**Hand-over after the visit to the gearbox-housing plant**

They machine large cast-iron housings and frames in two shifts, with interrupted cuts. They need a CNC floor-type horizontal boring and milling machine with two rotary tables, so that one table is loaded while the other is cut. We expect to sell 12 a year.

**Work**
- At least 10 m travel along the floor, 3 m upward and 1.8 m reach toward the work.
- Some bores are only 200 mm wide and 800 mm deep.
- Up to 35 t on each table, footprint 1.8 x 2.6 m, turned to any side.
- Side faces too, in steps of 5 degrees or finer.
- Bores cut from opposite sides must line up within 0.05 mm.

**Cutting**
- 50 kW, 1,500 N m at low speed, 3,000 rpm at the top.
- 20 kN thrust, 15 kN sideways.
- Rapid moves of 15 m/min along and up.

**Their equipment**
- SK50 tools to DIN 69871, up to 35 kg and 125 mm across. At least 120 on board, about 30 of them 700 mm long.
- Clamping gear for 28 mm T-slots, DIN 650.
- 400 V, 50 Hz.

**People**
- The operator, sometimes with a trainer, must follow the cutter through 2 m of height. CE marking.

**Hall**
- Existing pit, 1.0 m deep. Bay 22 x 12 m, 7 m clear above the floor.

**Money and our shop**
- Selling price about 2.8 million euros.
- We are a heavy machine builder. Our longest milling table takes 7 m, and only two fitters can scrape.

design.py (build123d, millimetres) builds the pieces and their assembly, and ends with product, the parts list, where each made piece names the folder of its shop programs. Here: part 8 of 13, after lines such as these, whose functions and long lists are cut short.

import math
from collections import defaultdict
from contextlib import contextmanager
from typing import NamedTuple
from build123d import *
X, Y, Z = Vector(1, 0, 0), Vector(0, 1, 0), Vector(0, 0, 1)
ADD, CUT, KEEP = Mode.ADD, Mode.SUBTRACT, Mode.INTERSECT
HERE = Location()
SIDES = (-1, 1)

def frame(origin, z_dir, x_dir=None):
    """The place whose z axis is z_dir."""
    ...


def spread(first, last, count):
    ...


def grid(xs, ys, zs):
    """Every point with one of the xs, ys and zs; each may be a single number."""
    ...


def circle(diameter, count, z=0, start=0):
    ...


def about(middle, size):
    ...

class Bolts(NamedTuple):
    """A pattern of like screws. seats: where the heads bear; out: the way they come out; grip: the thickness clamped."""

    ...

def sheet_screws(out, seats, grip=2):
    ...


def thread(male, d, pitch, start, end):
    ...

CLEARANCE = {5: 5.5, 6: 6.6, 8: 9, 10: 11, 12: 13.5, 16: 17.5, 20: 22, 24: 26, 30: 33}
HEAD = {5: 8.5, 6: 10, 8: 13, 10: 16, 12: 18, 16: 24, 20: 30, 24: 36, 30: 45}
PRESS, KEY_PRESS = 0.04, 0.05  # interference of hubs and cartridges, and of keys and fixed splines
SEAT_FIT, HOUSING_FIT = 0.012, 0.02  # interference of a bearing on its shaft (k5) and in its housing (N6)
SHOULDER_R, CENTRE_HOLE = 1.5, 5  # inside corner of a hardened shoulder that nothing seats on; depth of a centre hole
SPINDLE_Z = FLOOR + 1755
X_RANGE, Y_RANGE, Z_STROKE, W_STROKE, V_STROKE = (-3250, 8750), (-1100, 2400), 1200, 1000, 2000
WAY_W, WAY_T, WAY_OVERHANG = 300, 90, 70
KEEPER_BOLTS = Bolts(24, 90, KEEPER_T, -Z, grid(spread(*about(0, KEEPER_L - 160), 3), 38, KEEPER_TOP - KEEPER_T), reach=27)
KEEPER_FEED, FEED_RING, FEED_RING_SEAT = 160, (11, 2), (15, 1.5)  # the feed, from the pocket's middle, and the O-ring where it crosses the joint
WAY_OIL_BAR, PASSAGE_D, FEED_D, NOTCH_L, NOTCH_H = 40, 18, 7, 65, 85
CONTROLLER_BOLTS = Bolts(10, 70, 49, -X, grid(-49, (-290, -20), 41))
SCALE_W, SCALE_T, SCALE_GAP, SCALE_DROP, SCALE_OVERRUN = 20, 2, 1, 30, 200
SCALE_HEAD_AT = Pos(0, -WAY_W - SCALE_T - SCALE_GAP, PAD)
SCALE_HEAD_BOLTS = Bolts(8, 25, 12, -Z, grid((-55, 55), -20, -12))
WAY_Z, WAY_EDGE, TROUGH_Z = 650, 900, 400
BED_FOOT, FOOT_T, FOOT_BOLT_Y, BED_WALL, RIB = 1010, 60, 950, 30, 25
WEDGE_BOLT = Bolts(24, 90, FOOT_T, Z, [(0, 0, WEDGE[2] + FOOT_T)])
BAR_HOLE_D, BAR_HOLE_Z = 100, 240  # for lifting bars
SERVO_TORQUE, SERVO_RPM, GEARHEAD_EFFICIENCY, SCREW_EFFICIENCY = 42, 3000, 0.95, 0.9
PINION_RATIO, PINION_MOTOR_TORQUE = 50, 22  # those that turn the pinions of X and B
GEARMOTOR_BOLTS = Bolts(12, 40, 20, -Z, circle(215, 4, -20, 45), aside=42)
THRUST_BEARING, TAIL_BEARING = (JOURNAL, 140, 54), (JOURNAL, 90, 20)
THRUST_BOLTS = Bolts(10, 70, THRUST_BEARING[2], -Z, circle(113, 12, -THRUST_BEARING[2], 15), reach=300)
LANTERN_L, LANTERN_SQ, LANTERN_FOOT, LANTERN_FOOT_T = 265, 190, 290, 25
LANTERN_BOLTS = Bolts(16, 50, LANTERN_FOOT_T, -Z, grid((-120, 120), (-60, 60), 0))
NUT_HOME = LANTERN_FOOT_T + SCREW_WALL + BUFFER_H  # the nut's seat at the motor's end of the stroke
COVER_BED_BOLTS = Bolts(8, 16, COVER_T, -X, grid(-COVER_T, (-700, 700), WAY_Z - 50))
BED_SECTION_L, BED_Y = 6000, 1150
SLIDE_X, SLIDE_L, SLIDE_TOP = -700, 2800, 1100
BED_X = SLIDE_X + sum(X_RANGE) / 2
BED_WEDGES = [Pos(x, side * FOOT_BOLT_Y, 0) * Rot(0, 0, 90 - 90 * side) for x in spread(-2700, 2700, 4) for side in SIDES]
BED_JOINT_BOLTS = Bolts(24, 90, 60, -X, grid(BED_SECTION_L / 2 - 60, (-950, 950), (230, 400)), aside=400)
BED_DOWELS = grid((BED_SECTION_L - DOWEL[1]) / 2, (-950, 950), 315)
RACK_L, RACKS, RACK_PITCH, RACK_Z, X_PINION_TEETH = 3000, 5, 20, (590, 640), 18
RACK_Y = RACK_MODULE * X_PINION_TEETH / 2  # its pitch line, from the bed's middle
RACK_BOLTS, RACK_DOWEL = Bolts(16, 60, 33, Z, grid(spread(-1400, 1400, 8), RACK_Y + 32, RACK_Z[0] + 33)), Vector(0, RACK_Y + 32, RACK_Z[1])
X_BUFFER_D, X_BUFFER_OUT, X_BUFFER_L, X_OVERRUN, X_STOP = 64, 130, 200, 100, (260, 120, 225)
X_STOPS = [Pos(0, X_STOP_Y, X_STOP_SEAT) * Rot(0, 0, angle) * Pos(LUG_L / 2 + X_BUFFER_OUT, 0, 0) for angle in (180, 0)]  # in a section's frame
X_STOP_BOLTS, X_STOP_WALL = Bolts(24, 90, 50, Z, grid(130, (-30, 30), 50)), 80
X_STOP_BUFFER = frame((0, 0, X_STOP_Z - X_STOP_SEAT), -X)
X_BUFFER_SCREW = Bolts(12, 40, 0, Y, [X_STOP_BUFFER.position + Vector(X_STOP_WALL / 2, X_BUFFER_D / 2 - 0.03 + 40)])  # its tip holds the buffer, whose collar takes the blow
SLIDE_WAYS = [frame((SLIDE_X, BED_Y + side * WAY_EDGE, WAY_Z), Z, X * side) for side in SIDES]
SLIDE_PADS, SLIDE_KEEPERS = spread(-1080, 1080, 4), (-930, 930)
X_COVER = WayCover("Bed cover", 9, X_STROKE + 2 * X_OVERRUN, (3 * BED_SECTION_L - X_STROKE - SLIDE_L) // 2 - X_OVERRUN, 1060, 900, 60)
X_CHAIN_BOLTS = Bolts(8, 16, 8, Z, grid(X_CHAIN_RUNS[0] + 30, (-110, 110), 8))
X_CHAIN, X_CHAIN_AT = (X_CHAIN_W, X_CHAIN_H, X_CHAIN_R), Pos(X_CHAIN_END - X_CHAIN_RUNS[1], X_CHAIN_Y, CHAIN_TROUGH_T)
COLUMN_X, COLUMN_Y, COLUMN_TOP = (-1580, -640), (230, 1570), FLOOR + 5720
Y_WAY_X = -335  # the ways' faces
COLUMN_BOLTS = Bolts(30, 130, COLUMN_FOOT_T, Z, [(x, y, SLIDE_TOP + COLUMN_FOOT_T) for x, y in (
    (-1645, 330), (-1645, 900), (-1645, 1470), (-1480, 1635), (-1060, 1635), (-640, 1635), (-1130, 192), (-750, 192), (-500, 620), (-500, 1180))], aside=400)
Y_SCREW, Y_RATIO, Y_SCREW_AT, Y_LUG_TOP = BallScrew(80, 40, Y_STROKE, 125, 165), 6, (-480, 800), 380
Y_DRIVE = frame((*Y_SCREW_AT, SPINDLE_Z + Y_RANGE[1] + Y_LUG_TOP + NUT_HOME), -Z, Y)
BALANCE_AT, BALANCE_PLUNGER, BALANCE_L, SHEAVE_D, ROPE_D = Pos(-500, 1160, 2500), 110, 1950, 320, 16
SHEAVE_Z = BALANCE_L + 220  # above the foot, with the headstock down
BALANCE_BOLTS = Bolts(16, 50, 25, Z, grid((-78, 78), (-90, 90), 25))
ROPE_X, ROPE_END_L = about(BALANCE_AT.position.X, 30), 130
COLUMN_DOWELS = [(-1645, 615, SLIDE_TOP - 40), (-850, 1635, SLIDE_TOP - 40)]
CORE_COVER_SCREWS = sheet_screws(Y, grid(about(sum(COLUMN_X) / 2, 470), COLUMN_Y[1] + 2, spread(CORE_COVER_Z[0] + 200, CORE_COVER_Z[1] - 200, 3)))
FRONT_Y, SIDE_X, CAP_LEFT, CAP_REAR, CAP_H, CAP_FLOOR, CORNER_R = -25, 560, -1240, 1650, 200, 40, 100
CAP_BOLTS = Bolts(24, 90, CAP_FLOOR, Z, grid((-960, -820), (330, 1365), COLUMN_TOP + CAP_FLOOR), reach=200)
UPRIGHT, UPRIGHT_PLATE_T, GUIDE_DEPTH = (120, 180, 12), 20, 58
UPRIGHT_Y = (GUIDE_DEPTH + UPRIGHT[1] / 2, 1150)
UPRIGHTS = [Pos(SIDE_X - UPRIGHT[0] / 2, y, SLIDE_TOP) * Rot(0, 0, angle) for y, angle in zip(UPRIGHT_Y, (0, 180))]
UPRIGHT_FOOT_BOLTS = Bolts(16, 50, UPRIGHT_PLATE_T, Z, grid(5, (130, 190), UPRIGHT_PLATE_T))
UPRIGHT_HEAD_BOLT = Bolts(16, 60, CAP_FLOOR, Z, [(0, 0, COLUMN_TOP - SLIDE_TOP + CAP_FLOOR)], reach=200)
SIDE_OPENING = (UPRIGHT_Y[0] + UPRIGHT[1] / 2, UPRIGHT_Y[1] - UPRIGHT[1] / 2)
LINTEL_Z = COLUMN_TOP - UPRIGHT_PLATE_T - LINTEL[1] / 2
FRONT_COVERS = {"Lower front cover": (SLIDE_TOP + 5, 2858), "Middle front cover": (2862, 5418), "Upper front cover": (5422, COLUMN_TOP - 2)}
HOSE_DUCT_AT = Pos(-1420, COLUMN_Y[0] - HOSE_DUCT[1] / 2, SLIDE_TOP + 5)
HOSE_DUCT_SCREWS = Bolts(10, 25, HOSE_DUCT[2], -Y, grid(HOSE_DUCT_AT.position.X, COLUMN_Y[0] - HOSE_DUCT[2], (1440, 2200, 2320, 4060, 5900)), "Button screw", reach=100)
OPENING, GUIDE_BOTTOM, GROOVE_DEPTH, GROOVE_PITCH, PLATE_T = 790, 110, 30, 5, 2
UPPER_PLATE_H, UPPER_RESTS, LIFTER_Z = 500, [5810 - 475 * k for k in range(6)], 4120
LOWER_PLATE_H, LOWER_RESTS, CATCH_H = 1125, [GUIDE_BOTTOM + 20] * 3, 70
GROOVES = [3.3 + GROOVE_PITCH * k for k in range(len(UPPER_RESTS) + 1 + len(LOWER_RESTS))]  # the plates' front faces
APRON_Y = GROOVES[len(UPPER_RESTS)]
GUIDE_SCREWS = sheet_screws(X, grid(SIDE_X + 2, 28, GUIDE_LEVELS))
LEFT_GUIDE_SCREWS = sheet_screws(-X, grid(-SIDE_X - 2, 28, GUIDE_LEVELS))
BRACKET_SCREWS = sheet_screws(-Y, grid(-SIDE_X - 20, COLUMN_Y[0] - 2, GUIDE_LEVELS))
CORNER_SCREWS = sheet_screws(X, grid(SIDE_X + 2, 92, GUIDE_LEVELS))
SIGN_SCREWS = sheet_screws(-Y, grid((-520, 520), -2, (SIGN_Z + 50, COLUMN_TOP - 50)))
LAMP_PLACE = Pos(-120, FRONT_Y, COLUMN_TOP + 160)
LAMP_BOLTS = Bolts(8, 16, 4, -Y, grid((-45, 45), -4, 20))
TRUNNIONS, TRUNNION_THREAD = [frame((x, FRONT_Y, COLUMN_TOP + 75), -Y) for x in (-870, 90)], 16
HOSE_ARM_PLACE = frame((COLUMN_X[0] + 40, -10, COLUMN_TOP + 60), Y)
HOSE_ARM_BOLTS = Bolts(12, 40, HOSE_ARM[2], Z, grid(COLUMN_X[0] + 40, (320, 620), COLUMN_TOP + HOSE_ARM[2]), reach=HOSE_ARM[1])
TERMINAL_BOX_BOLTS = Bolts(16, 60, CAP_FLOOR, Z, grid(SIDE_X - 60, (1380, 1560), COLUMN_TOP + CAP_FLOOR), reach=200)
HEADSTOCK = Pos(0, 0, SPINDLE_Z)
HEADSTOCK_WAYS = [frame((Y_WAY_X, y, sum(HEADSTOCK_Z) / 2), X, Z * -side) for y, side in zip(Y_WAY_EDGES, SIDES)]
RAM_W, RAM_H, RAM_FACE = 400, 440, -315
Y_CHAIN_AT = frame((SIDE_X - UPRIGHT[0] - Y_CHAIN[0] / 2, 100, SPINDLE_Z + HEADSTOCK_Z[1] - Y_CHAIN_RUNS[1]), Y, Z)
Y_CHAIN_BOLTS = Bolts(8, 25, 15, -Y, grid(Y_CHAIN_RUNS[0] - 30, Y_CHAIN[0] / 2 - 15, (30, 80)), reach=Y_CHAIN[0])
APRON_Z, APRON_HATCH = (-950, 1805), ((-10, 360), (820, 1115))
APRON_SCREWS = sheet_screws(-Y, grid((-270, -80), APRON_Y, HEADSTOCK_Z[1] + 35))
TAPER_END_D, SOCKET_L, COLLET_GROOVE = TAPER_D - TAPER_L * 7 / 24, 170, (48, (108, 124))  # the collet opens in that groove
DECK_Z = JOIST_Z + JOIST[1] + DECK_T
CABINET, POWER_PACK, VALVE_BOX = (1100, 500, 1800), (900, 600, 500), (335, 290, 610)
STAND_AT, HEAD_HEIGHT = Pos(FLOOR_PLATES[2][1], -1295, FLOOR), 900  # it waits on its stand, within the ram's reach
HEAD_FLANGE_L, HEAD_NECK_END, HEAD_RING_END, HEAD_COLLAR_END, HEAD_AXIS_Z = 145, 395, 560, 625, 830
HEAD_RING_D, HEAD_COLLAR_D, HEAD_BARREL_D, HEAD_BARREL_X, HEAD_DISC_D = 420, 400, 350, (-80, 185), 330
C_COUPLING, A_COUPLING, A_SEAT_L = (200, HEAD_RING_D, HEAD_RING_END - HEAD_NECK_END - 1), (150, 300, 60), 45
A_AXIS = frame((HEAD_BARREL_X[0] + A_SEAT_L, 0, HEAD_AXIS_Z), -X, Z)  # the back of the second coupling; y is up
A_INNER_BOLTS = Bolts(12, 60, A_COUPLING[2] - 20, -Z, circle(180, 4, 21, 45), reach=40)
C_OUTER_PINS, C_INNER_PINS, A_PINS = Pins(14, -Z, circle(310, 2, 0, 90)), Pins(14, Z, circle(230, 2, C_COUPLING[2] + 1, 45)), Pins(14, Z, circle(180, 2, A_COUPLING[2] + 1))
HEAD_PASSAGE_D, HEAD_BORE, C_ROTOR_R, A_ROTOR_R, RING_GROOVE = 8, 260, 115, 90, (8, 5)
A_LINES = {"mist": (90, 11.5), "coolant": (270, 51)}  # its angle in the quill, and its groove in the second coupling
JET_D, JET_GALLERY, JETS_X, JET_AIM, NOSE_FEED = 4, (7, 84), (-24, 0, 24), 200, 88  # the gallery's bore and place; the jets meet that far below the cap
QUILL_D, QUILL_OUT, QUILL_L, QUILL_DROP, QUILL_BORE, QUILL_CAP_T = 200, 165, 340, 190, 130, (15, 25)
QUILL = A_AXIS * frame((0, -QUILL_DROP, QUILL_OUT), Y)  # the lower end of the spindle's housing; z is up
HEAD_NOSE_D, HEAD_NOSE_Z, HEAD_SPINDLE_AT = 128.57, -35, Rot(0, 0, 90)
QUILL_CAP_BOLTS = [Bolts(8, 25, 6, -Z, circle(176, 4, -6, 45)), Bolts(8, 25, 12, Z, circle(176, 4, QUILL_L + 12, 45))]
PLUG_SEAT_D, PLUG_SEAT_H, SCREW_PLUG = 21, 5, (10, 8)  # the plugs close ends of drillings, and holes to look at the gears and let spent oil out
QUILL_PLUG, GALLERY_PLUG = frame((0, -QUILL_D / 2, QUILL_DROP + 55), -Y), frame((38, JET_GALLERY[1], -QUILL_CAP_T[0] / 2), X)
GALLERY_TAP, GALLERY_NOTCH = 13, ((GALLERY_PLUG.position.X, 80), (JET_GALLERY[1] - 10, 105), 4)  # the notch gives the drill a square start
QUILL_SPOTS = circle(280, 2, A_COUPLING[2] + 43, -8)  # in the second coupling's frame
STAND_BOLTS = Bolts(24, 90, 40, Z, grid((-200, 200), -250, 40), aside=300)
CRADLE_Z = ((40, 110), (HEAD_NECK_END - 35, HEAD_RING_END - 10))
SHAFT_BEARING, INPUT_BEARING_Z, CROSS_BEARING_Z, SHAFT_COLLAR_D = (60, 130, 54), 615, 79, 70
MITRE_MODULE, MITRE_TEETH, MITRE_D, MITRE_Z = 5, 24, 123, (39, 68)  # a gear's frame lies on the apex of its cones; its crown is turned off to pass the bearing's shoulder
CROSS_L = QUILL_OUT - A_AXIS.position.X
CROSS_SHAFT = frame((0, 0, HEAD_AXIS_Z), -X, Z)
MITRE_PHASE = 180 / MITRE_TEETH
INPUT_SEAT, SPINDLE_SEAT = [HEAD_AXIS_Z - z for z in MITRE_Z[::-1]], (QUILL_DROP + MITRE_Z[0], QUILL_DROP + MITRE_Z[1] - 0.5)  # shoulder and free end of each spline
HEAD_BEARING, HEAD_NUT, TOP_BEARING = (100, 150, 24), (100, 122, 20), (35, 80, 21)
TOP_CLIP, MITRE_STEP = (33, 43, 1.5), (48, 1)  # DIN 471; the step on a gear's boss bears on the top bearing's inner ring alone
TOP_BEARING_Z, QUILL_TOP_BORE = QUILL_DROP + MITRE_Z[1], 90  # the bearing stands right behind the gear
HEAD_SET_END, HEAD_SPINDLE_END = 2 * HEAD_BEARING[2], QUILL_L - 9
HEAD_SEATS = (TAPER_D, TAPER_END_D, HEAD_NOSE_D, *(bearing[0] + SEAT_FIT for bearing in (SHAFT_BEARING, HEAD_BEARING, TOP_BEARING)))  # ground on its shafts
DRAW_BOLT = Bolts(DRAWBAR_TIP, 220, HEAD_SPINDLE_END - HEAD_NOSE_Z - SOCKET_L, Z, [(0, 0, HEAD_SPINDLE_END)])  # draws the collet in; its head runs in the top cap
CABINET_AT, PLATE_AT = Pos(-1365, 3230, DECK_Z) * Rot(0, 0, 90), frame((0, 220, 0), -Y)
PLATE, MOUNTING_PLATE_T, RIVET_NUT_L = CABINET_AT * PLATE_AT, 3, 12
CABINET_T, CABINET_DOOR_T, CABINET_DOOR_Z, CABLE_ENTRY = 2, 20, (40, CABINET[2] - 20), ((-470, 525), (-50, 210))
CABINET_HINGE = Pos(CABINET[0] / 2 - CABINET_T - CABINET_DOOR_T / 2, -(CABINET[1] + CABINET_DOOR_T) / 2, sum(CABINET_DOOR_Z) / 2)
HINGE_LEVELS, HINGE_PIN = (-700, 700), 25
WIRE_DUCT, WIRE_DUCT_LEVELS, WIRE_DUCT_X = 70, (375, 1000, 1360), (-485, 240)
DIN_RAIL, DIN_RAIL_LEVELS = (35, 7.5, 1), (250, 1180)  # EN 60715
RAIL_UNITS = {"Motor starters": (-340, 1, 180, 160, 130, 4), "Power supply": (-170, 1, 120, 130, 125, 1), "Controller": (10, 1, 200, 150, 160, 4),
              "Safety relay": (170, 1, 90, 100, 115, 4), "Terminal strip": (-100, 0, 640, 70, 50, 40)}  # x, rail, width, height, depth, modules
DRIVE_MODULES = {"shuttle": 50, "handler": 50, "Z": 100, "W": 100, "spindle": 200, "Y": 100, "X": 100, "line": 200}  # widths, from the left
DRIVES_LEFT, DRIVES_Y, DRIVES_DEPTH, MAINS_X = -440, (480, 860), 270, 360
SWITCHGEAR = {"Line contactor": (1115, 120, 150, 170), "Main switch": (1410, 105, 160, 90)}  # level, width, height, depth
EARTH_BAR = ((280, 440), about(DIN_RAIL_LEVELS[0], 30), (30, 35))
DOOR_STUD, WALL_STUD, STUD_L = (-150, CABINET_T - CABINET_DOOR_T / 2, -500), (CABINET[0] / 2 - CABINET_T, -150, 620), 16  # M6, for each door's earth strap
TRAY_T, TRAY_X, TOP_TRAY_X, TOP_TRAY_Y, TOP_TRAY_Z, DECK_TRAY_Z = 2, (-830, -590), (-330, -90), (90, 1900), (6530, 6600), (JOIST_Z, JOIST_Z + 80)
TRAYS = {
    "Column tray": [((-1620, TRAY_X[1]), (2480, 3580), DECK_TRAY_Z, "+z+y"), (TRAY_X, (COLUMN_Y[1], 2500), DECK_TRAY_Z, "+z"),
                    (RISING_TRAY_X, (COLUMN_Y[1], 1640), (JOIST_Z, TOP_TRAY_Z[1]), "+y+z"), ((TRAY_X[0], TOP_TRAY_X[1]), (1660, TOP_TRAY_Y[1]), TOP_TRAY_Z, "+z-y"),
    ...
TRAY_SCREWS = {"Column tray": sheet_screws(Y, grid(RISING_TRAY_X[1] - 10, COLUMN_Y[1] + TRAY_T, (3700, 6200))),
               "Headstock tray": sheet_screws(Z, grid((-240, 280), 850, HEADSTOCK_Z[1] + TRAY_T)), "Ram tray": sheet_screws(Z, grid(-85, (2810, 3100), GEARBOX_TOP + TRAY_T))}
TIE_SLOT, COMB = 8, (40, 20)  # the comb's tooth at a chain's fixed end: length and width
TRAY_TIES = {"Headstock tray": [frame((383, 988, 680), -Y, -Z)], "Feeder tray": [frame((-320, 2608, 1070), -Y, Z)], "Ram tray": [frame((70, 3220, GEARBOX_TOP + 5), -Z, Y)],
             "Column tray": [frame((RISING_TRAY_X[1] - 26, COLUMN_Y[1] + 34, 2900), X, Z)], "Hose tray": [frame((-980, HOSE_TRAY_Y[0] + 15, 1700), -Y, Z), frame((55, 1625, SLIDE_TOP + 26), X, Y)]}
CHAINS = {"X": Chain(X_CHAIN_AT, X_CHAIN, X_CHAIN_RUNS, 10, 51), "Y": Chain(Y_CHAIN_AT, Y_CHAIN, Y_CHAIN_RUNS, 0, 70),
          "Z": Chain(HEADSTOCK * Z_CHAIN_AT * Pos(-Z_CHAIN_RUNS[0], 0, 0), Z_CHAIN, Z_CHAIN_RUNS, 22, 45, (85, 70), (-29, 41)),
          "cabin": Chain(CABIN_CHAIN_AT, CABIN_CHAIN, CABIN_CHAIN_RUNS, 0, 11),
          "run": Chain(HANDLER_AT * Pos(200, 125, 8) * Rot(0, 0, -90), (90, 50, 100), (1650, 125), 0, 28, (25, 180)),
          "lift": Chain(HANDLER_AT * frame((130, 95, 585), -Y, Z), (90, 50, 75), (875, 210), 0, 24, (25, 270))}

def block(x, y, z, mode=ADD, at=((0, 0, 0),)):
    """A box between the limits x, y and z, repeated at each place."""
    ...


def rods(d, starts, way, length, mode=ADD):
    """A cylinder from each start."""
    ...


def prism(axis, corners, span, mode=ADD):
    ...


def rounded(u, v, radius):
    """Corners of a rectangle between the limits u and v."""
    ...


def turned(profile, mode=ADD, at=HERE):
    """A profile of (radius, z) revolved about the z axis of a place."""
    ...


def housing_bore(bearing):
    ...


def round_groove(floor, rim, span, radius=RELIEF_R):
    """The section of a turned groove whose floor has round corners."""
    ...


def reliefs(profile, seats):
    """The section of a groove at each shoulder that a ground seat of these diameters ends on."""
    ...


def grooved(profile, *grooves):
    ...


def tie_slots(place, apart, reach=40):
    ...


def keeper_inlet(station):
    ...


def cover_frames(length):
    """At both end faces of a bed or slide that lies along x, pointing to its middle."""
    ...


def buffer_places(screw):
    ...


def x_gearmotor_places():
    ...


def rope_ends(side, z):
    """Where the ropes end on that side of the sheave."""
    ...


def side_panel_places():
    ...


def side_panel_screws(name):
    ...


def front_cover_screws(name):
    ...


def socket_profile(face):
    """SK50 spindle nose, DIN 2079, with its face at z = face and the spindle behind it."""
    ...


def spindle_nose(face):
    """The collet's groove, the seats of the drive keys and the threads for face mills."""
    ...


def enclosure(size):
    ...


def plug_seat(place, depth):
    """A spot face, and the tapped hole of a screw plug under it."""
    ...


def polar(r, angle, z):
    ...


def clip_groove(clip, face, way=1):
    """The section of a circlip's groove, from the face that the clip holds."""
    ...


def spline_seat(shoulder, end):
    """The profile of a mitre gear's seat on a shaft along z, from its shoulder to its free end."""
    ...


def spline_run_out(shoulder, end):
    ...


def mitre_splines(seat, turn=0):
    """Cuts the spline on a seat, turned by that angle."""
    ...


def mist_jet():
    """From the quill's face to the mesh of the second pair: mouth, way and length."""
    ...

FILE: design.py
def make_head_quill():
    """The housing of the head's spindle, in the spindle's frame."""
    swivel, face = QUILL.inverse() * A_AXIS, A_COUPLING[2] + 1
    with BuildPart() as quill:
        turned([(0, face), (HEAD_DISC_D / 2, face), (HEAD_DISC_D / 2, face + 20), (HEAD_DISC_D / 2 - 10, face + 55, 8), (0, face + 55)], ADD, swivel)
        rods(QUILL_D, [(0, 0, 0)], Z, QUILL_L)
        rods(2 * HEAD_DISC_D, [(0, 0, QUILL_L)], Z, QUILL_CAP_T[1], CUT)
        with Locations(QUILL.inverse() * CROSS_SHAFT):
            mouth = [(0, 0, CROSS_BEARING_Z)]
            rods(A_COUPLING[0] - PRESS, mouth, Z, 20)  # centres it in the coupling
            rods(housing_bore(SHAFT_BEARING), mouth, Z, SHAFT_BEARING[2], CUT)
            rods(SHAFT_BEARING[1] - 6, mouth, Z, CROSS_L - CROSS_BEARING_Z, CUT)
        for d, depth in ((housing_bore(HEAD_BEARING), HEAD_SET_END), (QUILL_BORE, TOP_BEARING_Z), (housing_bore(TOP_BEARING), QUILL_L)):
            rods(d, [(0, 0, 0)], Z, depth, CUT)
        rods(QUILL_TOP_BORE, [(0, 0, TOP_BEARING_Z + TOP_BEARING[2] + 2)], Z, QUILL_L, CUT)
        with Locations(swivel):
            rods(56, QUILL_SPOTS, Z, 60, CUT)
            rods(SCREW_PLUG[0], QUILL_SPOTS, -Z, 14, CUT)
            rods(HEAD_PASSAGE_D, [polar(A_ROTOR_R, A_LINES["coolant"][0], face)], Z, QUILL_OUT - NOSE_FEED - face + 5, CUT)
            A_INNER_BOLTS.tap()
            A_PINS.ream()
        rods(HEAD_PASSAGE_D - 1, [(0, NOSE_FEED, 0)], Z, QUILL_DROP - A_ROTOR_R, CUT)
        mouth, way, length = mist_jet()
        rods(JET_D, [mouth], way, length, CUT)
        plug_seat(QUILL_PLUG, 40)
        for bolts in QUILL_CAP_BOLTS:
            bolts.tap()
    return quill.part

def head_spindle_profiles():
    """Its outside and its bore, from the nose up."""
    nose, seat, nut, top, collar = HEAD_NOSE_D / 2, (HEAD_BEARING[0] + SEAT_FIT) / 2, HEAD_NUT[0] / 2, (TOP_BEARING[0] + SEAT_FIT) / 2, SHAFT_COLLAR_D / 2
    thread_end, clip, bolt, (shoulder, neck) = HEAD_SET_END + HEAD_NUT[2] + 2, TOP_BEARING_Z + TOP_BEARING[2] + 1, CLEARANCE[DRAW_BOLT.d] / 2, SPINDLE_SEAT
    return ([(nose - 1, HEAD_NOSE_Z), (nose, HEAD_NOSE_Z + 1), (nose, -2), (nut + 7, -2, SHOULDER_R), (nut + 7, 0), (seat, 0), (seat, HEAD_SET_END), (nut, HEAD_SET_END), (nut, thread_end), (nut - 2, thread_end + 2),
             (collar, QUILL_DROP - MITRE_Z[1]), (collar, shoulder - 3), (collar - 3, shoulder), *spline_seat(shoulder, neck), (top, neck), (top, clip), (top - 0.1, clip), (top - 0.1, HEAD_SPINDLE_END - 1),
             (top - 1.1, HEAD_SPINDLE_END)],
            [*socket_profile(HEAD_NOSE_Z), (bolt, HEAD_NOSE_Z + SOCKET_L), (bolt, HEAD_SPINDLE_END)])


def head_spindle_grooves():
    """The relief behind the lock nut's thread, the circlip's groove, and those at the shoulders."""
    run_out = round_groove(HEAD_NUT[0] / 2 - 1.6, HEAD_NUT[0] / 2 + 1, about(HEAD_SET_END, 6), SHOULDER_R)
    return [run_out, clip_groove(TOP_CLIP, TOP_BEARING_Z + TOP_BEARING[2]), *reliefs(head_spindle_profiles()[0], HEAD_SEATS)]


def make_head_spindle():
    outside, bore = head_spindle_profiles()
    with BuildPart() as spindle:
        grooved(outside + bore[::-1], *head_spindle_grooves(), spline_run_out(*SPINDLE_SEAT))
        mitre_splines(SPINDLE_SEAT, MITRE_PHASE)
        spindle_nose(HEAD_NOSE_Z)
    return spindle.part


def coolant_jets():
    """From below the nose cap up into its gallery: mouth, way and length of each."""
    ends = [Vector(x, JET_GALLERY[1], -QUILL_CAP_T[0] / 2) for x in JETS_X]
    return [(end - way * 10, way, 10) for end in ends for way in [(end + Z * JET_AIM).normalized()]]


def make_quill_nose_cap():
    with BuildPart() as cap:
        turned([(HEAD_NOSE_D / 2 + 0.3, 0), (QUILL_D / 2, 0), (QUILL_D / 2, 3 - QUILL_CAP_T[0]), (QUILL_D / 2 - 3, -QUILL_CAP_T[0]), (HEAD_NOSE_D / 2 + 0.3, -QUILL_CAP_T[0])])
        QUILL_CAP_BOLTS[0].clear(10)
        rods(FEED_RING_SEAT[0], [(0, NOSE_FEED, 0)], -Z, FEED_RING_SEAT[1], CUT)
        rods(HEAD_PASSAGE_D, [(0, NOSE_FEED - 1, 0)], -Z, QUILL_CAP_T[0] - 4, CUT)
        prism("z", rounded(*GALLERY_NOTCH), (-QUILL_CAP_T[0], 0), CUT)
        with Locations(GALLERY_PLUG):
            rods(JET_GALLERY[0], [(0, 0, 0)], -Z, GALLERY_PLUG.position.X - JETS_X[0] + 4, CUT)
            rods(SCREW_PLUG[0], [(0, 0, 0)], -Z, GALLERY_TAP, CUT)
        for mouth, way, length in coolant_jets():
            rods(JET_D, [mouth], way, length, CUT)
    return cap.part


def make_quill_top_cap():
    top, gap = QUILL_L + QUILL_CAP_T[1], HEAD[DRAW_BOLT.d] / 2 + 0.5
    with BuildPart() as cap:
        turned([(gap, QUILL_L + 4), (QUILL_TOP_BORE / 2, QUILL_L + 4), (QUILL_TOP_BORE / 2, QUILL_L), (QUILL_D / 2, QUILL_L), (QUILL_D / 2, top - 3), (QUILL_D / 2 - 3, top), (gap, top)])
        QUILL_CAP_BOLTS[1].clear(14)
    return cap.part


def make_head_stand():
    flange, saddle = ([-z for z in span] for span in CRADLE_Z)
    with BuildPart() as stand:
        prism("z", rounded((-280, 280), (-620, 0), 20), (0, STAND_BOLTS.grip))
        block((-12, 12), (flange[0], saddle[1]), (0, HEAD_HEIGHT - 400))
        for span, top in ((flange, 150), (saddle, 120)):
            block((-250, 250), about(sum(span) / 2, RIB), (0, HEAD_HEIGHT - 260))
            block((-250, 250), span, (HEAD_HEIGHT - 260, HEAD_HEIGHT - top))
        block(about(0, RAM_W + 2), flange, about(HEAD_HEIGHT, RAM_H), CUT)
        rods(RAM_H - 2, [(0, 0, HEAD_HEIGHT)], -Y, HEAD_NECK_END + 1, CUT)
        rods(HEAD_RING_D, [(0, 0, HEAD_HEIGHT)], -Y, HEAD_RING_END, CUT)
        rods(BAR_HOLE_D, [(-RIB, (flange[1] + saddle[0]) / 2 - 30, HEAD_HEIGHT - 500)], X, 2 * RIB, CUT)  # for a sling
        STAND_BOLTS.clear()
    return stand.part


# ======== Electrics ========
def channel(legs, t):
    """Legs of thin-walled channel that open into each other."""
    box = lambda limits: Solid.make_box(*(abs(b - a) for a, b in limits), Plane([min(span) for span in limits]))
    add([box(limits) for *limits, _ in legs])
    add([box([(low + t * ("-" + axis not in opens), high - t * ("+" + axis not in opens)) for axis, (low, high) in zip("xyz", limits)]) for *limits, opens in legs], mode=CUT)


def make_tray(name, chain=None, place=HERE):
    with BuildPart() as tray:
        channel(TRAYS[name], TRAY_T)
        if chain:
            CHAINS[chain].slots(place)
        for tie in TRAY_TIES.get(name, ()):
            tie_slots(tie, COMB[1] if name == "Hose tray" else 2 * COMB[1])
        if name == "Column tray":
            block((TOP_TRAY_X[1], TOP_TRAY_X[1] + TRAY_T), about(1660, 200), TOP_TRAY_Z)  # laps the top tray
        if name in TRAY_SCREWS:
            TRAY_SCREWS[name].clear()
    return tray.part


def switchgear_screws(name):
    level, _, high, _ = SWITCHGEAR[name]
    return sheet_screws(Z, [(MAINS_X + side * 35, level + side * (high / 2 + 12), 3) for side in SIDES], 3)


def drive_screws():
    return Bolts(8, 16, 4, Z, grid((DRIVES_LEFT + 150, MAINS_X - 50), DRIVES_Y[1] + 20, 4))


def make_cabinet():
    (wide, deep, high), t, (rail, proud, lip), (left, right) = CABINET, CABINET_T, DIN_RAIL, WIRE_DUCT_X
    x, y, z = CABINET_HINGE.position
    with BuildPart() as cabinet:
        enclosure(CABINET)
        block(about(0, wide), (y - CABINET_DOOR_T, 0), (20, high))
        block(about(0, wide - 2 * t), (y - CABINET_DOOR_T, -deep / 2), (20, high), CUT)
        with Locations(*grid((-x, x), y, [z + level for level in HINGE_LEVELS])):  # lift-off hinges
            block(about(0, CABINET_DOOR_T), about(0, CABINET_DOOR_T), (-20, 0))
            rods(8, [(0, 0, 0)], Z, HINGE_PIN)
        block(about(0, wide - 2 * t), about(0, deep - 8 * t), (t, high - t), CUT)
        block(about(0, wide - 50), (-deep / 2, 0), (CABINET_DOOR_Z[0] + 20, CABINET_DOOR_Z[1] - 20), CUT)
        prism("z", rounded(*CABLE_ENTRY, 20), (0, t), CUT)
        for side in SIDES:
            rods(6, [(side * WALL_STUD[0], *WALL_STUD[1:])], X * -side, STUD_L)
        prism("z", rounded(about(0, 600), about(0, 400), 20), (high, high + 400))  # cooler
        block((-250, 250), (-200, -195), (0, 14), CUT, grid(0, 0, spread(high + 80, high + 320, 9)))
        channel([((465, wide / 2), (30, 110), (150, 1500), "-x-z+z")], t)  # duct of the feeder
        with Locations(PLATE_AT):
            block(about(0, wide - 40), (60, high - 60), (-MOUNTING_PLATE_T, 0))
            block(about(0, 30), (60, high - 60), (-25, -MOUNTING_PLATE_T), at=grid(about(0, wide - 70), 0, 0))
            channel([((left, right), about(level, WIRE_DUCT), (0, 80), "+z+x") for level in WIRE_DUCT_LEVELS]
                    + [(about(left, WIRE_DUCT), (WIRE_DUCT_LEVELS[0] - WIRE_DUCT / 2, WIRE_DUCT_LEVELS[-1] + WIRE_DUCT / 2), (0, 80), "+z")], t)
            gaps = [((PLATE.inverse() * place).position.X, nearest_duct(place) - DECK_Z - math.copysign(WIRE_DUCT / 4, place.z_axis.direction.Z), 0)
                    for link in cabinet_links() for _, place in link[1:3]]
            block(about(0, 22), about(0, WIRE_DUCT / 2), (15, 80), CUT, gaps)  # a finger is broken out where wires leave
            with Locations(*grid(0, DIN_RAIL_LEVELS, 0)):
                block((left + 45, right), about(0, rail - 8), (0, proud))
                block((left + 45, right), about(0, rail), (proud - lip, proud))
                block((left + 45, right), about(0, rail - 8 - 2 * lip), (lip, proud), CUT)
            block(*EARTH_BAR)
            rods(16, grid(about(MAINS_X, 140), DIN_RAIL_LEVELS[0], 0), Z, EARTH_BAR[2][0])
            for bolts in (drive_screws(), *map(switchgear_screws, SWITCHGEAR)):
                rods(1.5 * bolts.d, [(x, y, 0) for x, y, _ in bolts.seats], -Z, RIVET_NUT_L)
                bolts.tap(RIVET_NUT_L)
    return cabinet.part


def make_cabinet_door(right):
    """Round its hinges' axis, at half its height; the right one carries the main switch's handle, the left one the lock."""
    x, _, z = CABINET_HINGE.position
    half, high = CABINET_DOOR_T / 2, about(0, CABINET_DOOR_Z[1] - CABINET_DOOR_Z[0])
    with BuildPart() as door:
        block((2 - x, 0), (-half, half), high)
        rods(CABINET_DOOR_T - 0.4, [(0, 0, high[0])], Z, 2 * high[1])
        block((22 - x, -30), (CABINET_T - half, half), (high[0] + 30, high[1] - 30), CUT)
        rods(6, [DOOR_STUD], Y, STUD_L)
        block((-15, half), (-half, half), (-25 - HINGE_PIN, 0), CUT, grid(0, 0, HINGE_LEVELS))
        rods(8.2, grid(0, 0, HINGE_LEVELS), Z, HINGE_PIN + 2, CUT)
        with Locations((MAINS_X - x, -half, SWITCHGEAR["Main switch"][0] - z) if right else (50 - x, -half, 0)):
            rods(70 if right else 30, [(0, 0, 0)], -Y, 8)
            block((-9, 9), (-30, 0), (-55, 55))
        if not right:
            mirror(about=Plane.YZ, mode=Mode.REPLACE)
    return door.part


def drive_x(module):
    names = list(DRIVE_MODULES)
    return DRIVES_LEFT + sum(DRIVE_MODULES[name] for name in names[:names.index(module)]) + DRIVE_MODULES[module] / 2


def make_drives():
    (low, high), span = DRIVES_Y, (DRIVES_LEFT, DRIVES_LEFT + sum(DRIVE_MODULES.values()))
    with BuildPart() as drives:
        block(span, (low - 20, high + 40), (0, drive_screws().grip))
        for module, wide in DRIVE_MODULES.items():
            block(about(drive_x(module), wide - 2), DRIVES_Y, (0, DRIVES_DEPTH))
        block(span, (high - 150, high - 70), (DRIVES_DEPTH - 20, DRIVES_DEPTH + 6))  # cover of the DC link's bars
        drive_screws().clear()
    return drives.part


def make_switchgear(name):
    level, wide, high, deep = SWITCHGEAR[name]
    with BuildPart() as unit:
        with Locations((MAINS_X, level, 0)):
            block(about(0, wide), about(0, high + 48), (0, switchgear_screws(name).grip))
            block(about(0, wide), about(0, high), (0, deep - 20))
            block(about(0, wide), about(0, high - 60), (0, deep))
            if name == "Main switch":
                block((-5, 5), (-5, 5), (0, PLATE_AT.position.Y + CABINET[1] / 2 + CABINET_DOOR_T - CABINET_T - 1))  # shaft to the door's handle
        switchgear_screws(name).clear()
    return unit.part


def make_rail_unit(name):
    (_, _, wide, high, deep, modules), (rail, proud, lip) = RAIL_UNITS[name], DIN_RAIL
    with BuildPart() as unit:
        block(about(0, wide), about(0, high), (proud - 3, deep - 8))
        block(about(0, wide), about(0, 45), (proud, deep))
        block(about(0, wide), about(0, rail + 0.2), (proud - lip - 0.1, proud), CUT)
        block(about(0, wide), about(0, rail - 1.2), (0, proud), CUT)  # its foot snaps behind the rail's lips
        if modules > 1:
            block(about(0, 1), about(0, high), (deep - 10, deep), CUT, grid(spread(-wide / 2, wide / 2, modules + 1)[1:-1], 0, 0))
    return unit.part


# ======== Erection: places, bodies, joins, joints and order, step by step ========
PLACES, BODIES, DRAGGED = defaultdict(list), defaultdict(list, ground=[]), defaultdict(dict)
STEPS = [[]]  # the order, and the groups that are being built aside
JOINS, JOINTS, STOPS, COUPLES, FOLLOWERS, SPRINGS, LOOPS, DRIVES, CABLES, HARNESSES, MOUNTED = ([] for _ in range(11))


def copy_of(body, piece, place):
    PLACES[piece].append(place)
    BODIES[body].append(name := f"{piece}-{len(PLACES[piece])}")
    return name


def step(copies, way, travel):
    """One step of the order; way and travel may be lists, for several moves from its place outward."""
    moves = {"path": [list(w * t) for w, t in zip(way, travel)]} if isinstance(way, list) else {"from": list(way), "travel": travel}
    STEPS[-1].append({"put": copies, **moves})
    return copies


def step_along(copies, *moves):
    return step(copies, list(moves), [1] * len(moves)) if moves[1:] else step(copies, moves[0].normalized(), round(moves[0].length, 3))


def fasten(body, *patterns, beyond=()):
    """beyond: moves that lie further out on every screw's way."""
    for bolts in patterns:
        piece = f"{bolts.kind} M{bolts.d}x{bolts.length}"
        screws = [copy_of(body, piece, Plane(seat, z_dir=bolts.out).location) for seat in bolts.seats]
        out = bolts.out * (bolts.length + bolts.reach)
        if isinstance(bolts.aside, list) or not bolts.aside:
            step_along(screws, out, *(bolts.aside or ()), *beyond)
        else:
            middle = sum(map(Vector, bolts.seats), Vector()) / len(screws)
            for screw, seat in zip(screws, bolts.seats):
                step_along([screw], out, (Vector(seat) - middle).normalized() * bolts.aside, *beyond)


def put(body, piece, places, way, travel, *patterns, **joins):
    """Puts one copy, or a list of copies, from a way; then their screws, given in the piece's frame; joins as weld=other."""
    many = isinstance(places, list)
    places = places if many else [places]
    copies = step([copy_of(body, piece, place) for place in places], way, travel)
    fasten(body, *[bolts.at(place) for place in places for bolts in patterns])
    for how, others in joins.items():
        JOINS.extend([name, other, how] for name in copies for other in ([others] if isinstance(others, str) else others))
    return copies if many else copies[0]


def put_unit(parts, place, way, travel, *patterns):
    """Puts the parts {piece: body} of a bought unit together; the screws hold the first."""
    copies = step([copy_of(body, piece, place) for piece, body in parts.items()], way, travel)
    fasten(next(iter(parts.values())), *[bolts.at(place) for bolts in patterns])
    return copies


@contextmanager
def group(name, way, travel):
    """What is put inside is built aside, and then comes in as one."""
    STEPS.append([])
    yield
    steps = STEPS.pop()
    STEPS[-1].append({"group": name, "steps": steps})
    step(["@" + name], way, travel)


def joint(name, kind, on, moves, at, axis, span=None, **more):
    JOINTS.append({"name": name, "type": kind, "on": on, "moves": moves, "at": list(at), "axis": list(axis), **({"range": list(span)} if span else {}), **more})


def stops(name, span, low, high):
    STOPS.extend({"joint": name, "at": at, "between": list(pair)} for at, pair in zip(span, (low, high)))


def couple(follows, leader, ratio, between, **more):
    COUPLES.append({"follows": follows, "drive": leader, "ratio": ratio, "between": list(between), **more})


def drive(name, by, rated, peak, speed, brake=False):
    DRIVES.append({"joint": name, "by": list(by), "rated": round(rated), "peak": round(peak), "speed": round(speed), "brake": brake})


def put_bearing(name, place, way, travel, housing, shaft):
    """A rolling bearing pressed between (body, copy) of its housing and (body, copy) of its shaft."""
    outer, inner = put_unit({f"{name} outer ring": housing[0], f"{name} inner ring": shaft[0]}, place, way, travel)
    JOINS.extend([[outer, housing[1], "press"], [inner, shaft[1], "press"]])


def put_on_wedges(piece, place, wedges, plinth=()):
    """The wedges are anchored to the pit's floor, or grouted to a plinth."""
    copies = put("ground", "Levelling wedge", [place * wedge for wedge in wedges], Z, 100, glue=plinth)
    MOUNTED.extend(() if plinth else copies)
    return put("ground", piece, place, Z, 900, WEDGE_BOLT._replace(seats=[WEDGE_BOLT.at(wedge).seats[0] for wedge in wedges]))


def put_liners(body, slide, name, ways, face):
    """Bonds a liner over each way and to both sides of the first; then the flow controllers and the reading head."""
    under = -ways[0].z_axis.direction
    put(body, f"{name} way liner", [way * Pos(0, -WAY_W / 2, 0) for way in ways], under, 150, glue=slide)
    put(body, f"{name} guide liner", [ways[0] * frame((0, v, -WAY_T / 2), out) for v, out in ((0, Y), (-WAY_W, -Y))], under, 150, glue=slide)
    for way in ways:
        put(body, "Flow controller", way * Pos(face, 0, 0), -way.x_axis.direction, 100, CONTROLLER_BOLTS)
    put(body, "Scale head", ways[1] * SCALE_HEAD_AT, under, 150, SCALE_HEAD_BOLTS)


def put_scale(body, piece, way, to_middle, beds):
    """to_middle: how far the slide is from mid-stroke."""
    put(body, piece, Pos(to_middle) * way * SCALE_HEAD_AT, way.z_axis.direction, 100, glue=beds)


def pipe(d, *stations):
    """A steel pipe through (body, point) stations, bent to five diameters."""
    points = [Vector(at) for _, at in stations]
    ways = [(b - a).normalized() for a, b in zip(points, points[1:])]
    through = [[stations[0][0], list(points[0]), list(ways[0])]]
    for (body, _), before, corner, after, come, go in zip(stations[1:], points, points[1:], points[2:], ways, ways[1:]):
        reach = min(5 * d, 0.49 * (corner - before).length, 0.49 * (after - corner).length)
        through += [[body, list(corner - come * reach), list(come)], [body, list(corner + go * reach), list(go)]]
    CABLES.append({"d": d, "finish": "zinc steel", "through": through + [[stations[-1][0], list(points[-1]), list(ways[-1])]]})


def route(body, start, *legs):
    """Stations from a start, each leg an axis and the coordinate that it runs to."""
    points = [list(start.position if isinstance(start, Location) else start)]
    for axis, to in legs:
        points.append([to if name == axis else value for name, value in zip("xyz", points[-1])])
    return [(body, point) for point in points]


def put_keepers(body, ways, stations):
    for place in [way * Pos(u, 0, 0) for way in ways for u in stations]:
        up = place.z_axis.direction
        with group(f"keeper {len(PLACES['Keeper']) + 1}", [-up, place.y_axis.direction], [2, 200]):
            put(body, "Keeper", place, up, 100)
            put(body, "Feed O-ring", place * Pos(keeper_inlet(0) - Z * FEED_RING_SEAT[1] / 2), up, 20)
        fasten(body, KEEPER_BOLTS.at(place))


def put_thrust_bearing(place, on, rotor, shaft):
    back = -place.z_axis.direction
    _, inner = put_unit({"Thrust bearing outer ring": on, "Thrust bearing inner ring": rotor}, place * Pos(0, 0, -THRUST_BEARING[2]), back, 400)
    fasten(on, THRUST_BOLTS.at(place))
    JOINS.append([inner, shaft, "press"])
    put(rotor, "Lock nut M50", place * Pos(0, 0, -THRUST_BEARING[2] - 14), back, 400)


def put_tail_bearing(axis, screw, place, on, rotor):
    shaft = f"{axis} ball screw-{len(PLACES[axis + ' ball screw']) + 1}"
    put_bearing("Bearing 210", place * Pos(0, 0, screw.length), -place.z_axis.direction, 40, on, (rotor, shaft))


def put_tail_clip(screw, place, rotor, shaft):
    put(rotor, "Circlip 50", place * Pos(0, 0, screw.length + TAIL_BEARING[2]), place.z_axis.direction, 60, snap=shaft)


def put_buffers(body, screw, place):
    return [put(body, "Buffer", place * seat, (place * seat).z_axis.direction, 100) for seat in buffer_places(screw)]


def screw_drive(name, motor, screw, ratio, brake=False):
    thrust = SERVO_TORQUE * ratio * GEARHEAD_EFFICIENCY * SCREW_EFFICIENCY * 2000 * math.pi / screw.lead
    drive(name, motor, thrust, 3 * thrust, SERVO_RPM / 60 / ratio * screw.lead, brake)


def put_feed_drive(axis, name, screw, ratio, place, along, on, moves, sense, brake=False, turn=0, beyond=()):
    """The drive of joint name, with its nut along from the motor's end; on: (body, copy) that carries it; sense: 1 if the joint counts away from the motor.

    beyond: the moves that bring lantern and motor over a bed's dam.
    """
    rotor, back = f"{name} screw", -place.z_axis.direction
    put_tail_bearing(axis, screw, place, on, rotor)
    seat = place * Pos(0, 0, NUT_HOME + along)
    shaft, nut = step([copy_of(rotor, f"{axis} ball screw", place), copy_of(moves, f"{axis} ball nut", seat)], back, screw.length + 200)
    fasten(moves, screw.nut_bolts._replace(reach=along + 350).at(seat))
    put_tail_clip(screw, place, rotor, shaft)
    step_along([copy_of(on[0], "Drive lantern", place)], back * (700 if beyond else 400), *beyond)
    fasten(on[0], LANTERN_BOLTS._replace(reach=600 if beyond else LANTERN_BOLTS.reach).at(place), beyond=beyond)
    put_thrust_bearing(place, on[0], rotor, shaft)
    coupling = put(rotor, "Coupling", place, back, 400, clamp=shaft)
    flange, kind = place * Pos(0, 0, -LANTERN_L), axis if brake else "Feed"
    motor = step_along([copy_of(on[0], f"{kind} gearmotor case", flange * Rot(0, 0, turn)), copy_of(rotor, f"{kind} gearmotor shaft", flange)], back * 300, *beyond)
    fasten(on[0], GEARMOTOR_BOLTS.at(flange), beyond=beyond and [back * 550, *beyond])
    JOINS.append([coupling, motor[1], "clamp"])
    joint(rotor, "hinge", on[0], rotor, place.position, -back)
    couple(rotor, name, -sense * 360 / screw.lead, (shaft, nut), unit=True)
    screw_drive(name, motor, screw, ratio, brake)


def put_way_cover(cover, name, axis, place, opened, on, moves, sense, comes=Z):
    """A telescopic cover from a bed's end to its slide, drawn out by opened; sense: 1 if the axis opens it. Gives the screws that fasten it to the slide."""
    each, way = opened / (cover.boxes - 1), place.x_axis.direction
    bodies = [on, *(f"way cover {name} box {k}" for k in range(2, cover.boxes)), moves]
    boxes = step([copy_of(body, f"{cover.name} box {k + 1}", place * Pos(k * each, 0, 0)) for k, body in enumerate(bodies)], comes, 900)
    fasten(on, COVER_BED_BOLTS.at(place))
    span = (-each, cover.pull - each)
    free = {axis: sense * (cover.pull - 2 * each)}  # where the slide leaves one box room for its whole stroke
    for k in range(1, cover.boxes - 1):
        pair = (boxes[k], boxes[k - 1])
        joint(bodies[k], "slide", bodies[k - 1], bodies[k], (place * Pos(k * each + cover.closed / 2, 0, cover.eaves)).position, way, span, after=free)
        stops(bodies[k], span, pair, pair)
        DRAGGED[axis][bodies[k]] = sense / (cover.boxes - 1)
    return cover.slide_bolts.at(place * Pos(cover.closed + opened, 0, 0))


def scene(seconds, axes):
    boxes = {box: share * to for axis, to in axes.items() for box, share in DRAGGED[axis].items()}
    return {"move": axes | boxes, "seconds": seconds}


# ======== How the pieces are listed ========
IRON, DUCTILE, STEEL, SHEET, C45, BRONZE = "cast iron GJL-300", "ductile iron GJS-600", "mild steel S235", "steel DC01", "steel C45", "bronze CuSn12"
GEAR_STEEL, NITRIDING_STEEL, ALLOY_STEEL, S355 = "case-hardening steel 16MnCr5", "nitriding steel 31CrMoV9", "alloy steel 42CrMo4", "structural steel S355"
CREAM, GREY, DARK, TEAL, BLUE = "#ddd8c8 paint", "#a8a298 paint", "#3a3b3e paint", "#17858f paint", "#1558b0 paint"
HEAD_COUPLINGS = "pair of face-tooth indexing couplings 420 and 300, 360 teeth, each with bearing, spring brake, hydraulic driving dog, O-rings at its ports and sealed feed-through"
HANDLER_AXIS = ("ball screw linear actuator, stroke 2000, servo motor 400 V 1.5 kW with brake, drag chain and cable duct; on its slide a hydraulic wrist: "
                "swivel with three positions, 450 N m, and cylinder of stroke 140, 2 kN, with oil feed-through, load-holding valves and proximity switches")


def made(folder, material, finish, **more):
    return {"folder": folder, "material": material, "finish": finish, **more}


def bought(name, finish, kg=None, material="steel", **more):
    return {"bought": name, "finish": finish, "material": material, **({"grams": round(1000 * kg)} if kg else {}), **more}


def gearmotor(ratio, torque=SERVO_TORQUE, brake=False):
    return f"servo motor 400 V, {torque} N m, {SERVO_RPM} rpm{', 24 V spring brake' * brake}, with planetary gearbox 180, ratio {ratio}"


def ball_screw(screw):
    return f"ground ball screw and preloaded nut {screw.d} x {screw.lead}, thread {screw.length}"


def way_cover(cover):
    return f"telescopic way cover {2 * cover.half_width} wide, {cover.boxes} boxes, travel {cover.stroke}"


def scale_tape(stroke):
    return f"absolute scale tape on a self-adhesive steel carrier, {stroke + SCALE_OVERRUN} long"


def along_z(male, d, pitch, start, end):
    return [thread(male, d, pitch, (0, 0, start), (0, 0, end))]

def erect_runway():
    MOUNTED.extend(put("ground", name, HERE, Z, 100) for name in ("Runway tray", "Tables tray"))
    sections = [Pos(BED_X + k * BED_SECTION_L, BED_Y, 0) for k in (-1, 0, 1)]
    beds = [put_on_wedges("Bed section", place, BED_WEDGES) for place in sections]
    fasten("ground", *(BED_JOINT_BOLTS.at(place) for place in sections[:2]))
    racks = [put("ground", "Rack", sections[1] * Pos(RACK_L * (k + 0.5) - BED_SECTION_L, 0, 0), Z, 200, RACK_BOLTS) for k in range(RACKS)]
    for place, bed in zip(sections[:2], beds):
        put("ground", "Dowel", [place * frame(at, X) for at in BED_DOWELS], -X, 120, press=bed)
    for place, rack in zip(PLACES["Rack"], racks):
        put("ground", "Dowel", place * frame(RACK_DOWEL, -Z), Z, 100, press=rack)
    ends = [section * stop for section, stop in zip(sections[::2], X_STOPS)]
    put("ground", "End stop", ends, Z, 300, X_STOP_BOLTS)
    buffers = [put("ground", "X buffer", end * X_STOP_BUFFER, -end.x_axis.direction, 250) for end in ends]
    fasten("ground", *(X_BUFFER_SCREW.at(end) for end in ends))
    put_scale("ground", "X scale", SLIDE_WAYS[1], X * sum(X_RANGE) / 2, beds)
    with group("column slide", Z, 600):
        slide = put("column", "Column slide", HERE, Z, 100)
        put_liners("column", slide, "Slide", SLIDE_WAYS, NOTCH_L - SLIDE_L / 2)
    put_keepers("column", SLIDE_WAYS, SLIDE_KEEPERS)
    joint("x axis", "slide", "ground", "column", (SLIDE_X, BED_Y, WAY_Z), X, X_RANGE)
    stops("x axis", X_RANGE, (slide, buffers[0]), (slide, buffers[1]))
    for letter, place in zip("ab", x_gearmotor_places()):
        rotor = f"x pinion {letter}"
        with group(rotor, Z, 800):
            motor = step([copy_of("column", "Pinion gearmotor case", place * Rot(0, 0, 180)), copy_of(rotor, "Pinion gearmotor shaft", place)], Z, 100)
            pinion = put(rotor, "Rack pinion", place, -Z, 100, press=motor[1])
        fasten("column", GEARMOTOR_BOLTS.at(place))
        joint(rotor, "hinge", "column", rotor, place.position, Z)
        couple(rotor, "x axis", 360 / (RACK_PITCH * X_PINION_TEETH), (pinion, racks[int((place.position.X - BED_X + BED_SECTION_L) // RACK_L)]), unit=True)
    thrust = PINION_MOTOR_TORQUE * PINION_RATIO * GEARHEAD_EFFICIENCY * 1000 / RACK_Y  # one pinion drives, the other holds against the play
    drive("x axis", motor, thrust, 2 * thrust, 20000 / 60, brake=True)
    opened = (X_OVERRUN - X_RANGE[0], X_OVERRUN + X_RANGE[1])
    for name, end, out, sense in zip(("left", "right"), cover_frames(3 * BED_SECTION_L), opened, (1, -1)):
        fasten("column", put_way_cover(X_COVER, name, "x axis", sections[1] * end, out, "ground", "column", sense))
    MOUNTED.append(put("ground", "Chain trough", X_CHAIN_AT, Y, 500))
    put("ground", "X drag chain", X_CHAIN_AT, Z, 200, X_CHAIN_BOLTS)


def erect_column():
    column = put("column", "Column", HERE, Z, 500, COLUMN_BOLTS)
    put("column", "Dowel", [Pos(at) for at in COLUMN_DOWELS], Z, 200, press=column)
    put_scale("column", "Y scale", HEADSTOCK * HEADSTOCK_WAYS[1], Z * sum(Y_RANGE) / 2, column)
    put("column", "Rope end", [Pos(at) for at in rope_ends(1, BALANCE_AT.position.Z)], Z, 100)
    top, bottom = put_buffers("column", Y_SCREW, Y_DRIVE)
    lifted = BALANCE_AT * Pos(0, 0, -Y_RANGE[0] / 2)
    hub = lifted.position + Z * SHEAVE_Z
    with group("counterbalance", X, 500):  # its hose is screwed on before it is lifted in
        step([copy_of("column", "Balance cylinder", BALANCE_AT), copy_of("plunger", "Balance plunger", lifted), copy_of("sheave", "Balance sheave", frame(hub, X))], Z, 100)
    fasten("column", BALANCE_BOLTS.at(BALANCE_AT))
    headstock = erect_headstock()
    joint("y axis", "slide", "column", "headstock", (Y_WAY_X, sum(COLUMN_Y) / 2, SPINDLE_Z), Z, Y_RANGE)
    stops("y axis", Y_RANGE, (headstock, bottom), (headstock, top))
    put_feed_drive("Y", "y axis", Y_SCREW, Y_RATIO, Y_DRIVE, Y_RANGE[1], ("column", column), "headstock", -1, brake=True)
    joint("counterbalance", "slide", "column", "plunger", lifted.position + Z * 900, Z, [travel / 2 for travel in Y_RANGE])
    joint("sheave", "hinge", "plunger", "sheave", hub, X)
    COUPLES.append({"follows": "counterbalance", "drive": "y axis", "ratio": 0.5, "cable": True})
    for side in SIDES:
        near, far = (hub + X * 15 * side + Y * way * SHEAVE_D / 2 for way in SIDES)
        wrap = [["plunger", list(hub + Vector(15 * side, -c * SHEAVE_D / 2, s * SHEAVE_D / 2)), [0, s, c]] for c, s, _ in circle(2, 8)[:5]]
        CABLES.append({"d": ROPE_D, "finish": "steel", "through": [
            ["headstock", [near.X, near.Y, SPINDLE_Z + Y_LUG_TOP + ROPE_END_L], [0, 0, 1]], *wrap, ["column", [far.X, far.Y, BALANCE_AT.position.Z + ROPE_END_L], [0, 0, -1]]]})
    erect_ram(headstock)


def put_sliding_plate(piece, y, rest, carried, carrier):
    """A plate that its weight keeps at the height rest, or at the height carried if its carrier holds it higher."""
    name, z = f"{piece.lower()} {len(PLACES[piece]) + 1}", max(rest, carried)
    plate = put(name, piece, Pos(0, y, z), Z, COLUMN_TOP + 100 - z)
    joint(name, "slide", "column", name, (0, y, z), Z, (rest - z, carried + Y_RANGE[1] + 10 - z))
    FOLLOWERS.append({"joint": name, "between": [plate, carrier], "toward": -1})
    return plate


def erect_plate_cover():
    with group("plate cover", -Y, 700):
        put("column", "Plate guide", HERE, -Y, 100)
        above = apron = put("headstock", "Apron", HEADSTOCK, Z, 5000)
        for y, rest in zip(GROOVES, UPPER_RESTS):
            put_sliding_plate("Upper plate", y, rest, LIFTER_Z, apron)
        for k, rest in enumerate(LOWER_RESTS, 1):
            above = put_sliding_plate("Lower plate", APRON_Y + k * GROOVE_PITCH, rest, SPINDLE_Z + APRON_Z[0] - k * (LOWER_PLATE_H - 2 * CATCH_H), above)
        put("headstock", "Apron lid", HEADSTOCK, Y, 100, weld=apron)
    fasten("column", LEFT_GUIDE_SCREWS)
    fasten("headstock", APRON_SCREWS.at(HEADSTOCK))


def erect_column_covers():
    with group("side frame", X, 500):
        feet = put("column", "Upright foot", UPRIGHTS[0], Z, 50), "Upright foot-2"
        front = put("column", "Front upright", UPRIGHTS[0] * Pos(0, 0, UPRIGHT_PLATE_T), Z, 50, weld=feet[0])
        lintel = put("column", "Lintel", frame((SIDE_X - UPRIGHT[0] / 2, SIDE_OPENING[0], LINTEL_Z), Y), Y, 50, weld=front)
        rear = put("column", "Rear upright", UPRIGHTS[1] * Pos(0, 0, UPRIGHT_PLATE_T), Y, 50, weld=lintel)
        put("column", "Upright foot", UPRIGHTS[1], -Z, 50, weld=rear)
        for place, tube in zip(UPRIGHTS, (front, rear)):
            put("column", "Upright head", place, Z, 50, weld=tube)
        put("column", "Y drag chain", Y_CHAIN_AT, -X, 100, Y_CHAIN_BOLTS)
        put("column", "Top tray", HERE, -X, 100, weld=front)
        put("column", "Cable rest", Pos(0, UPRIGHT_Y[1] + UPRIGHT[1] / 2, 6020), Y, 50, weld=rear)
    fasten("column", *(UPRIGHT_FOOT_BOLTS.at(place) for place in UPRIGHTS))
    for name, place in side_panel_places():
        put("column", name, place, X, 300, *side_panel_screws(name))
    put("column", "Guide bracket", HERE, -Y, 400, BRACKET_SCREWS)
    erect_plate_cover()
    put("column", "Corner strip", HERE, X, 100, GUIDE_SCREWS, CORNER_SCREWS)
    put("column", "Column cap", HERE, Z, 300, CAP_BOLTS, *(UPRIGHT_HEAD_BOLT.at(place) for place in UPRIGHTS))
    put("column", "Terminal box", HERE, X, 300, TERMINAL_BOX_BOLTS)
    put("column", "Core cover", HERE, Y, 200, CORE_COVER_SCREWS)
    put("column", "Hose duct", HOSE_DUCT_AT, -Y, 300)
    fasten("column", HOSE_DUCT_SCREWS)
    for name in FRONT_COVERS:
        put("column", name, HERE, -Y, 400, front_cover_screws(name))
    sign = put("column", "Sign panel", HERE, -Y, 100, SIGN_SCREWS)
    put("column", "Name plate", HERE, -Y, 100, glue=sign)
    put("column", "Trunnion", TRUNNIONS, -Y, 100)
    put("column", "Floodlight", LAMP_PLACE, -Y, 300, LAMP_BOLTS)
    put("column", "Hose arm", HOSE_ARM_PLACE, Z, 200)
    fasten("column", HOSE_ARM_BOLTS)
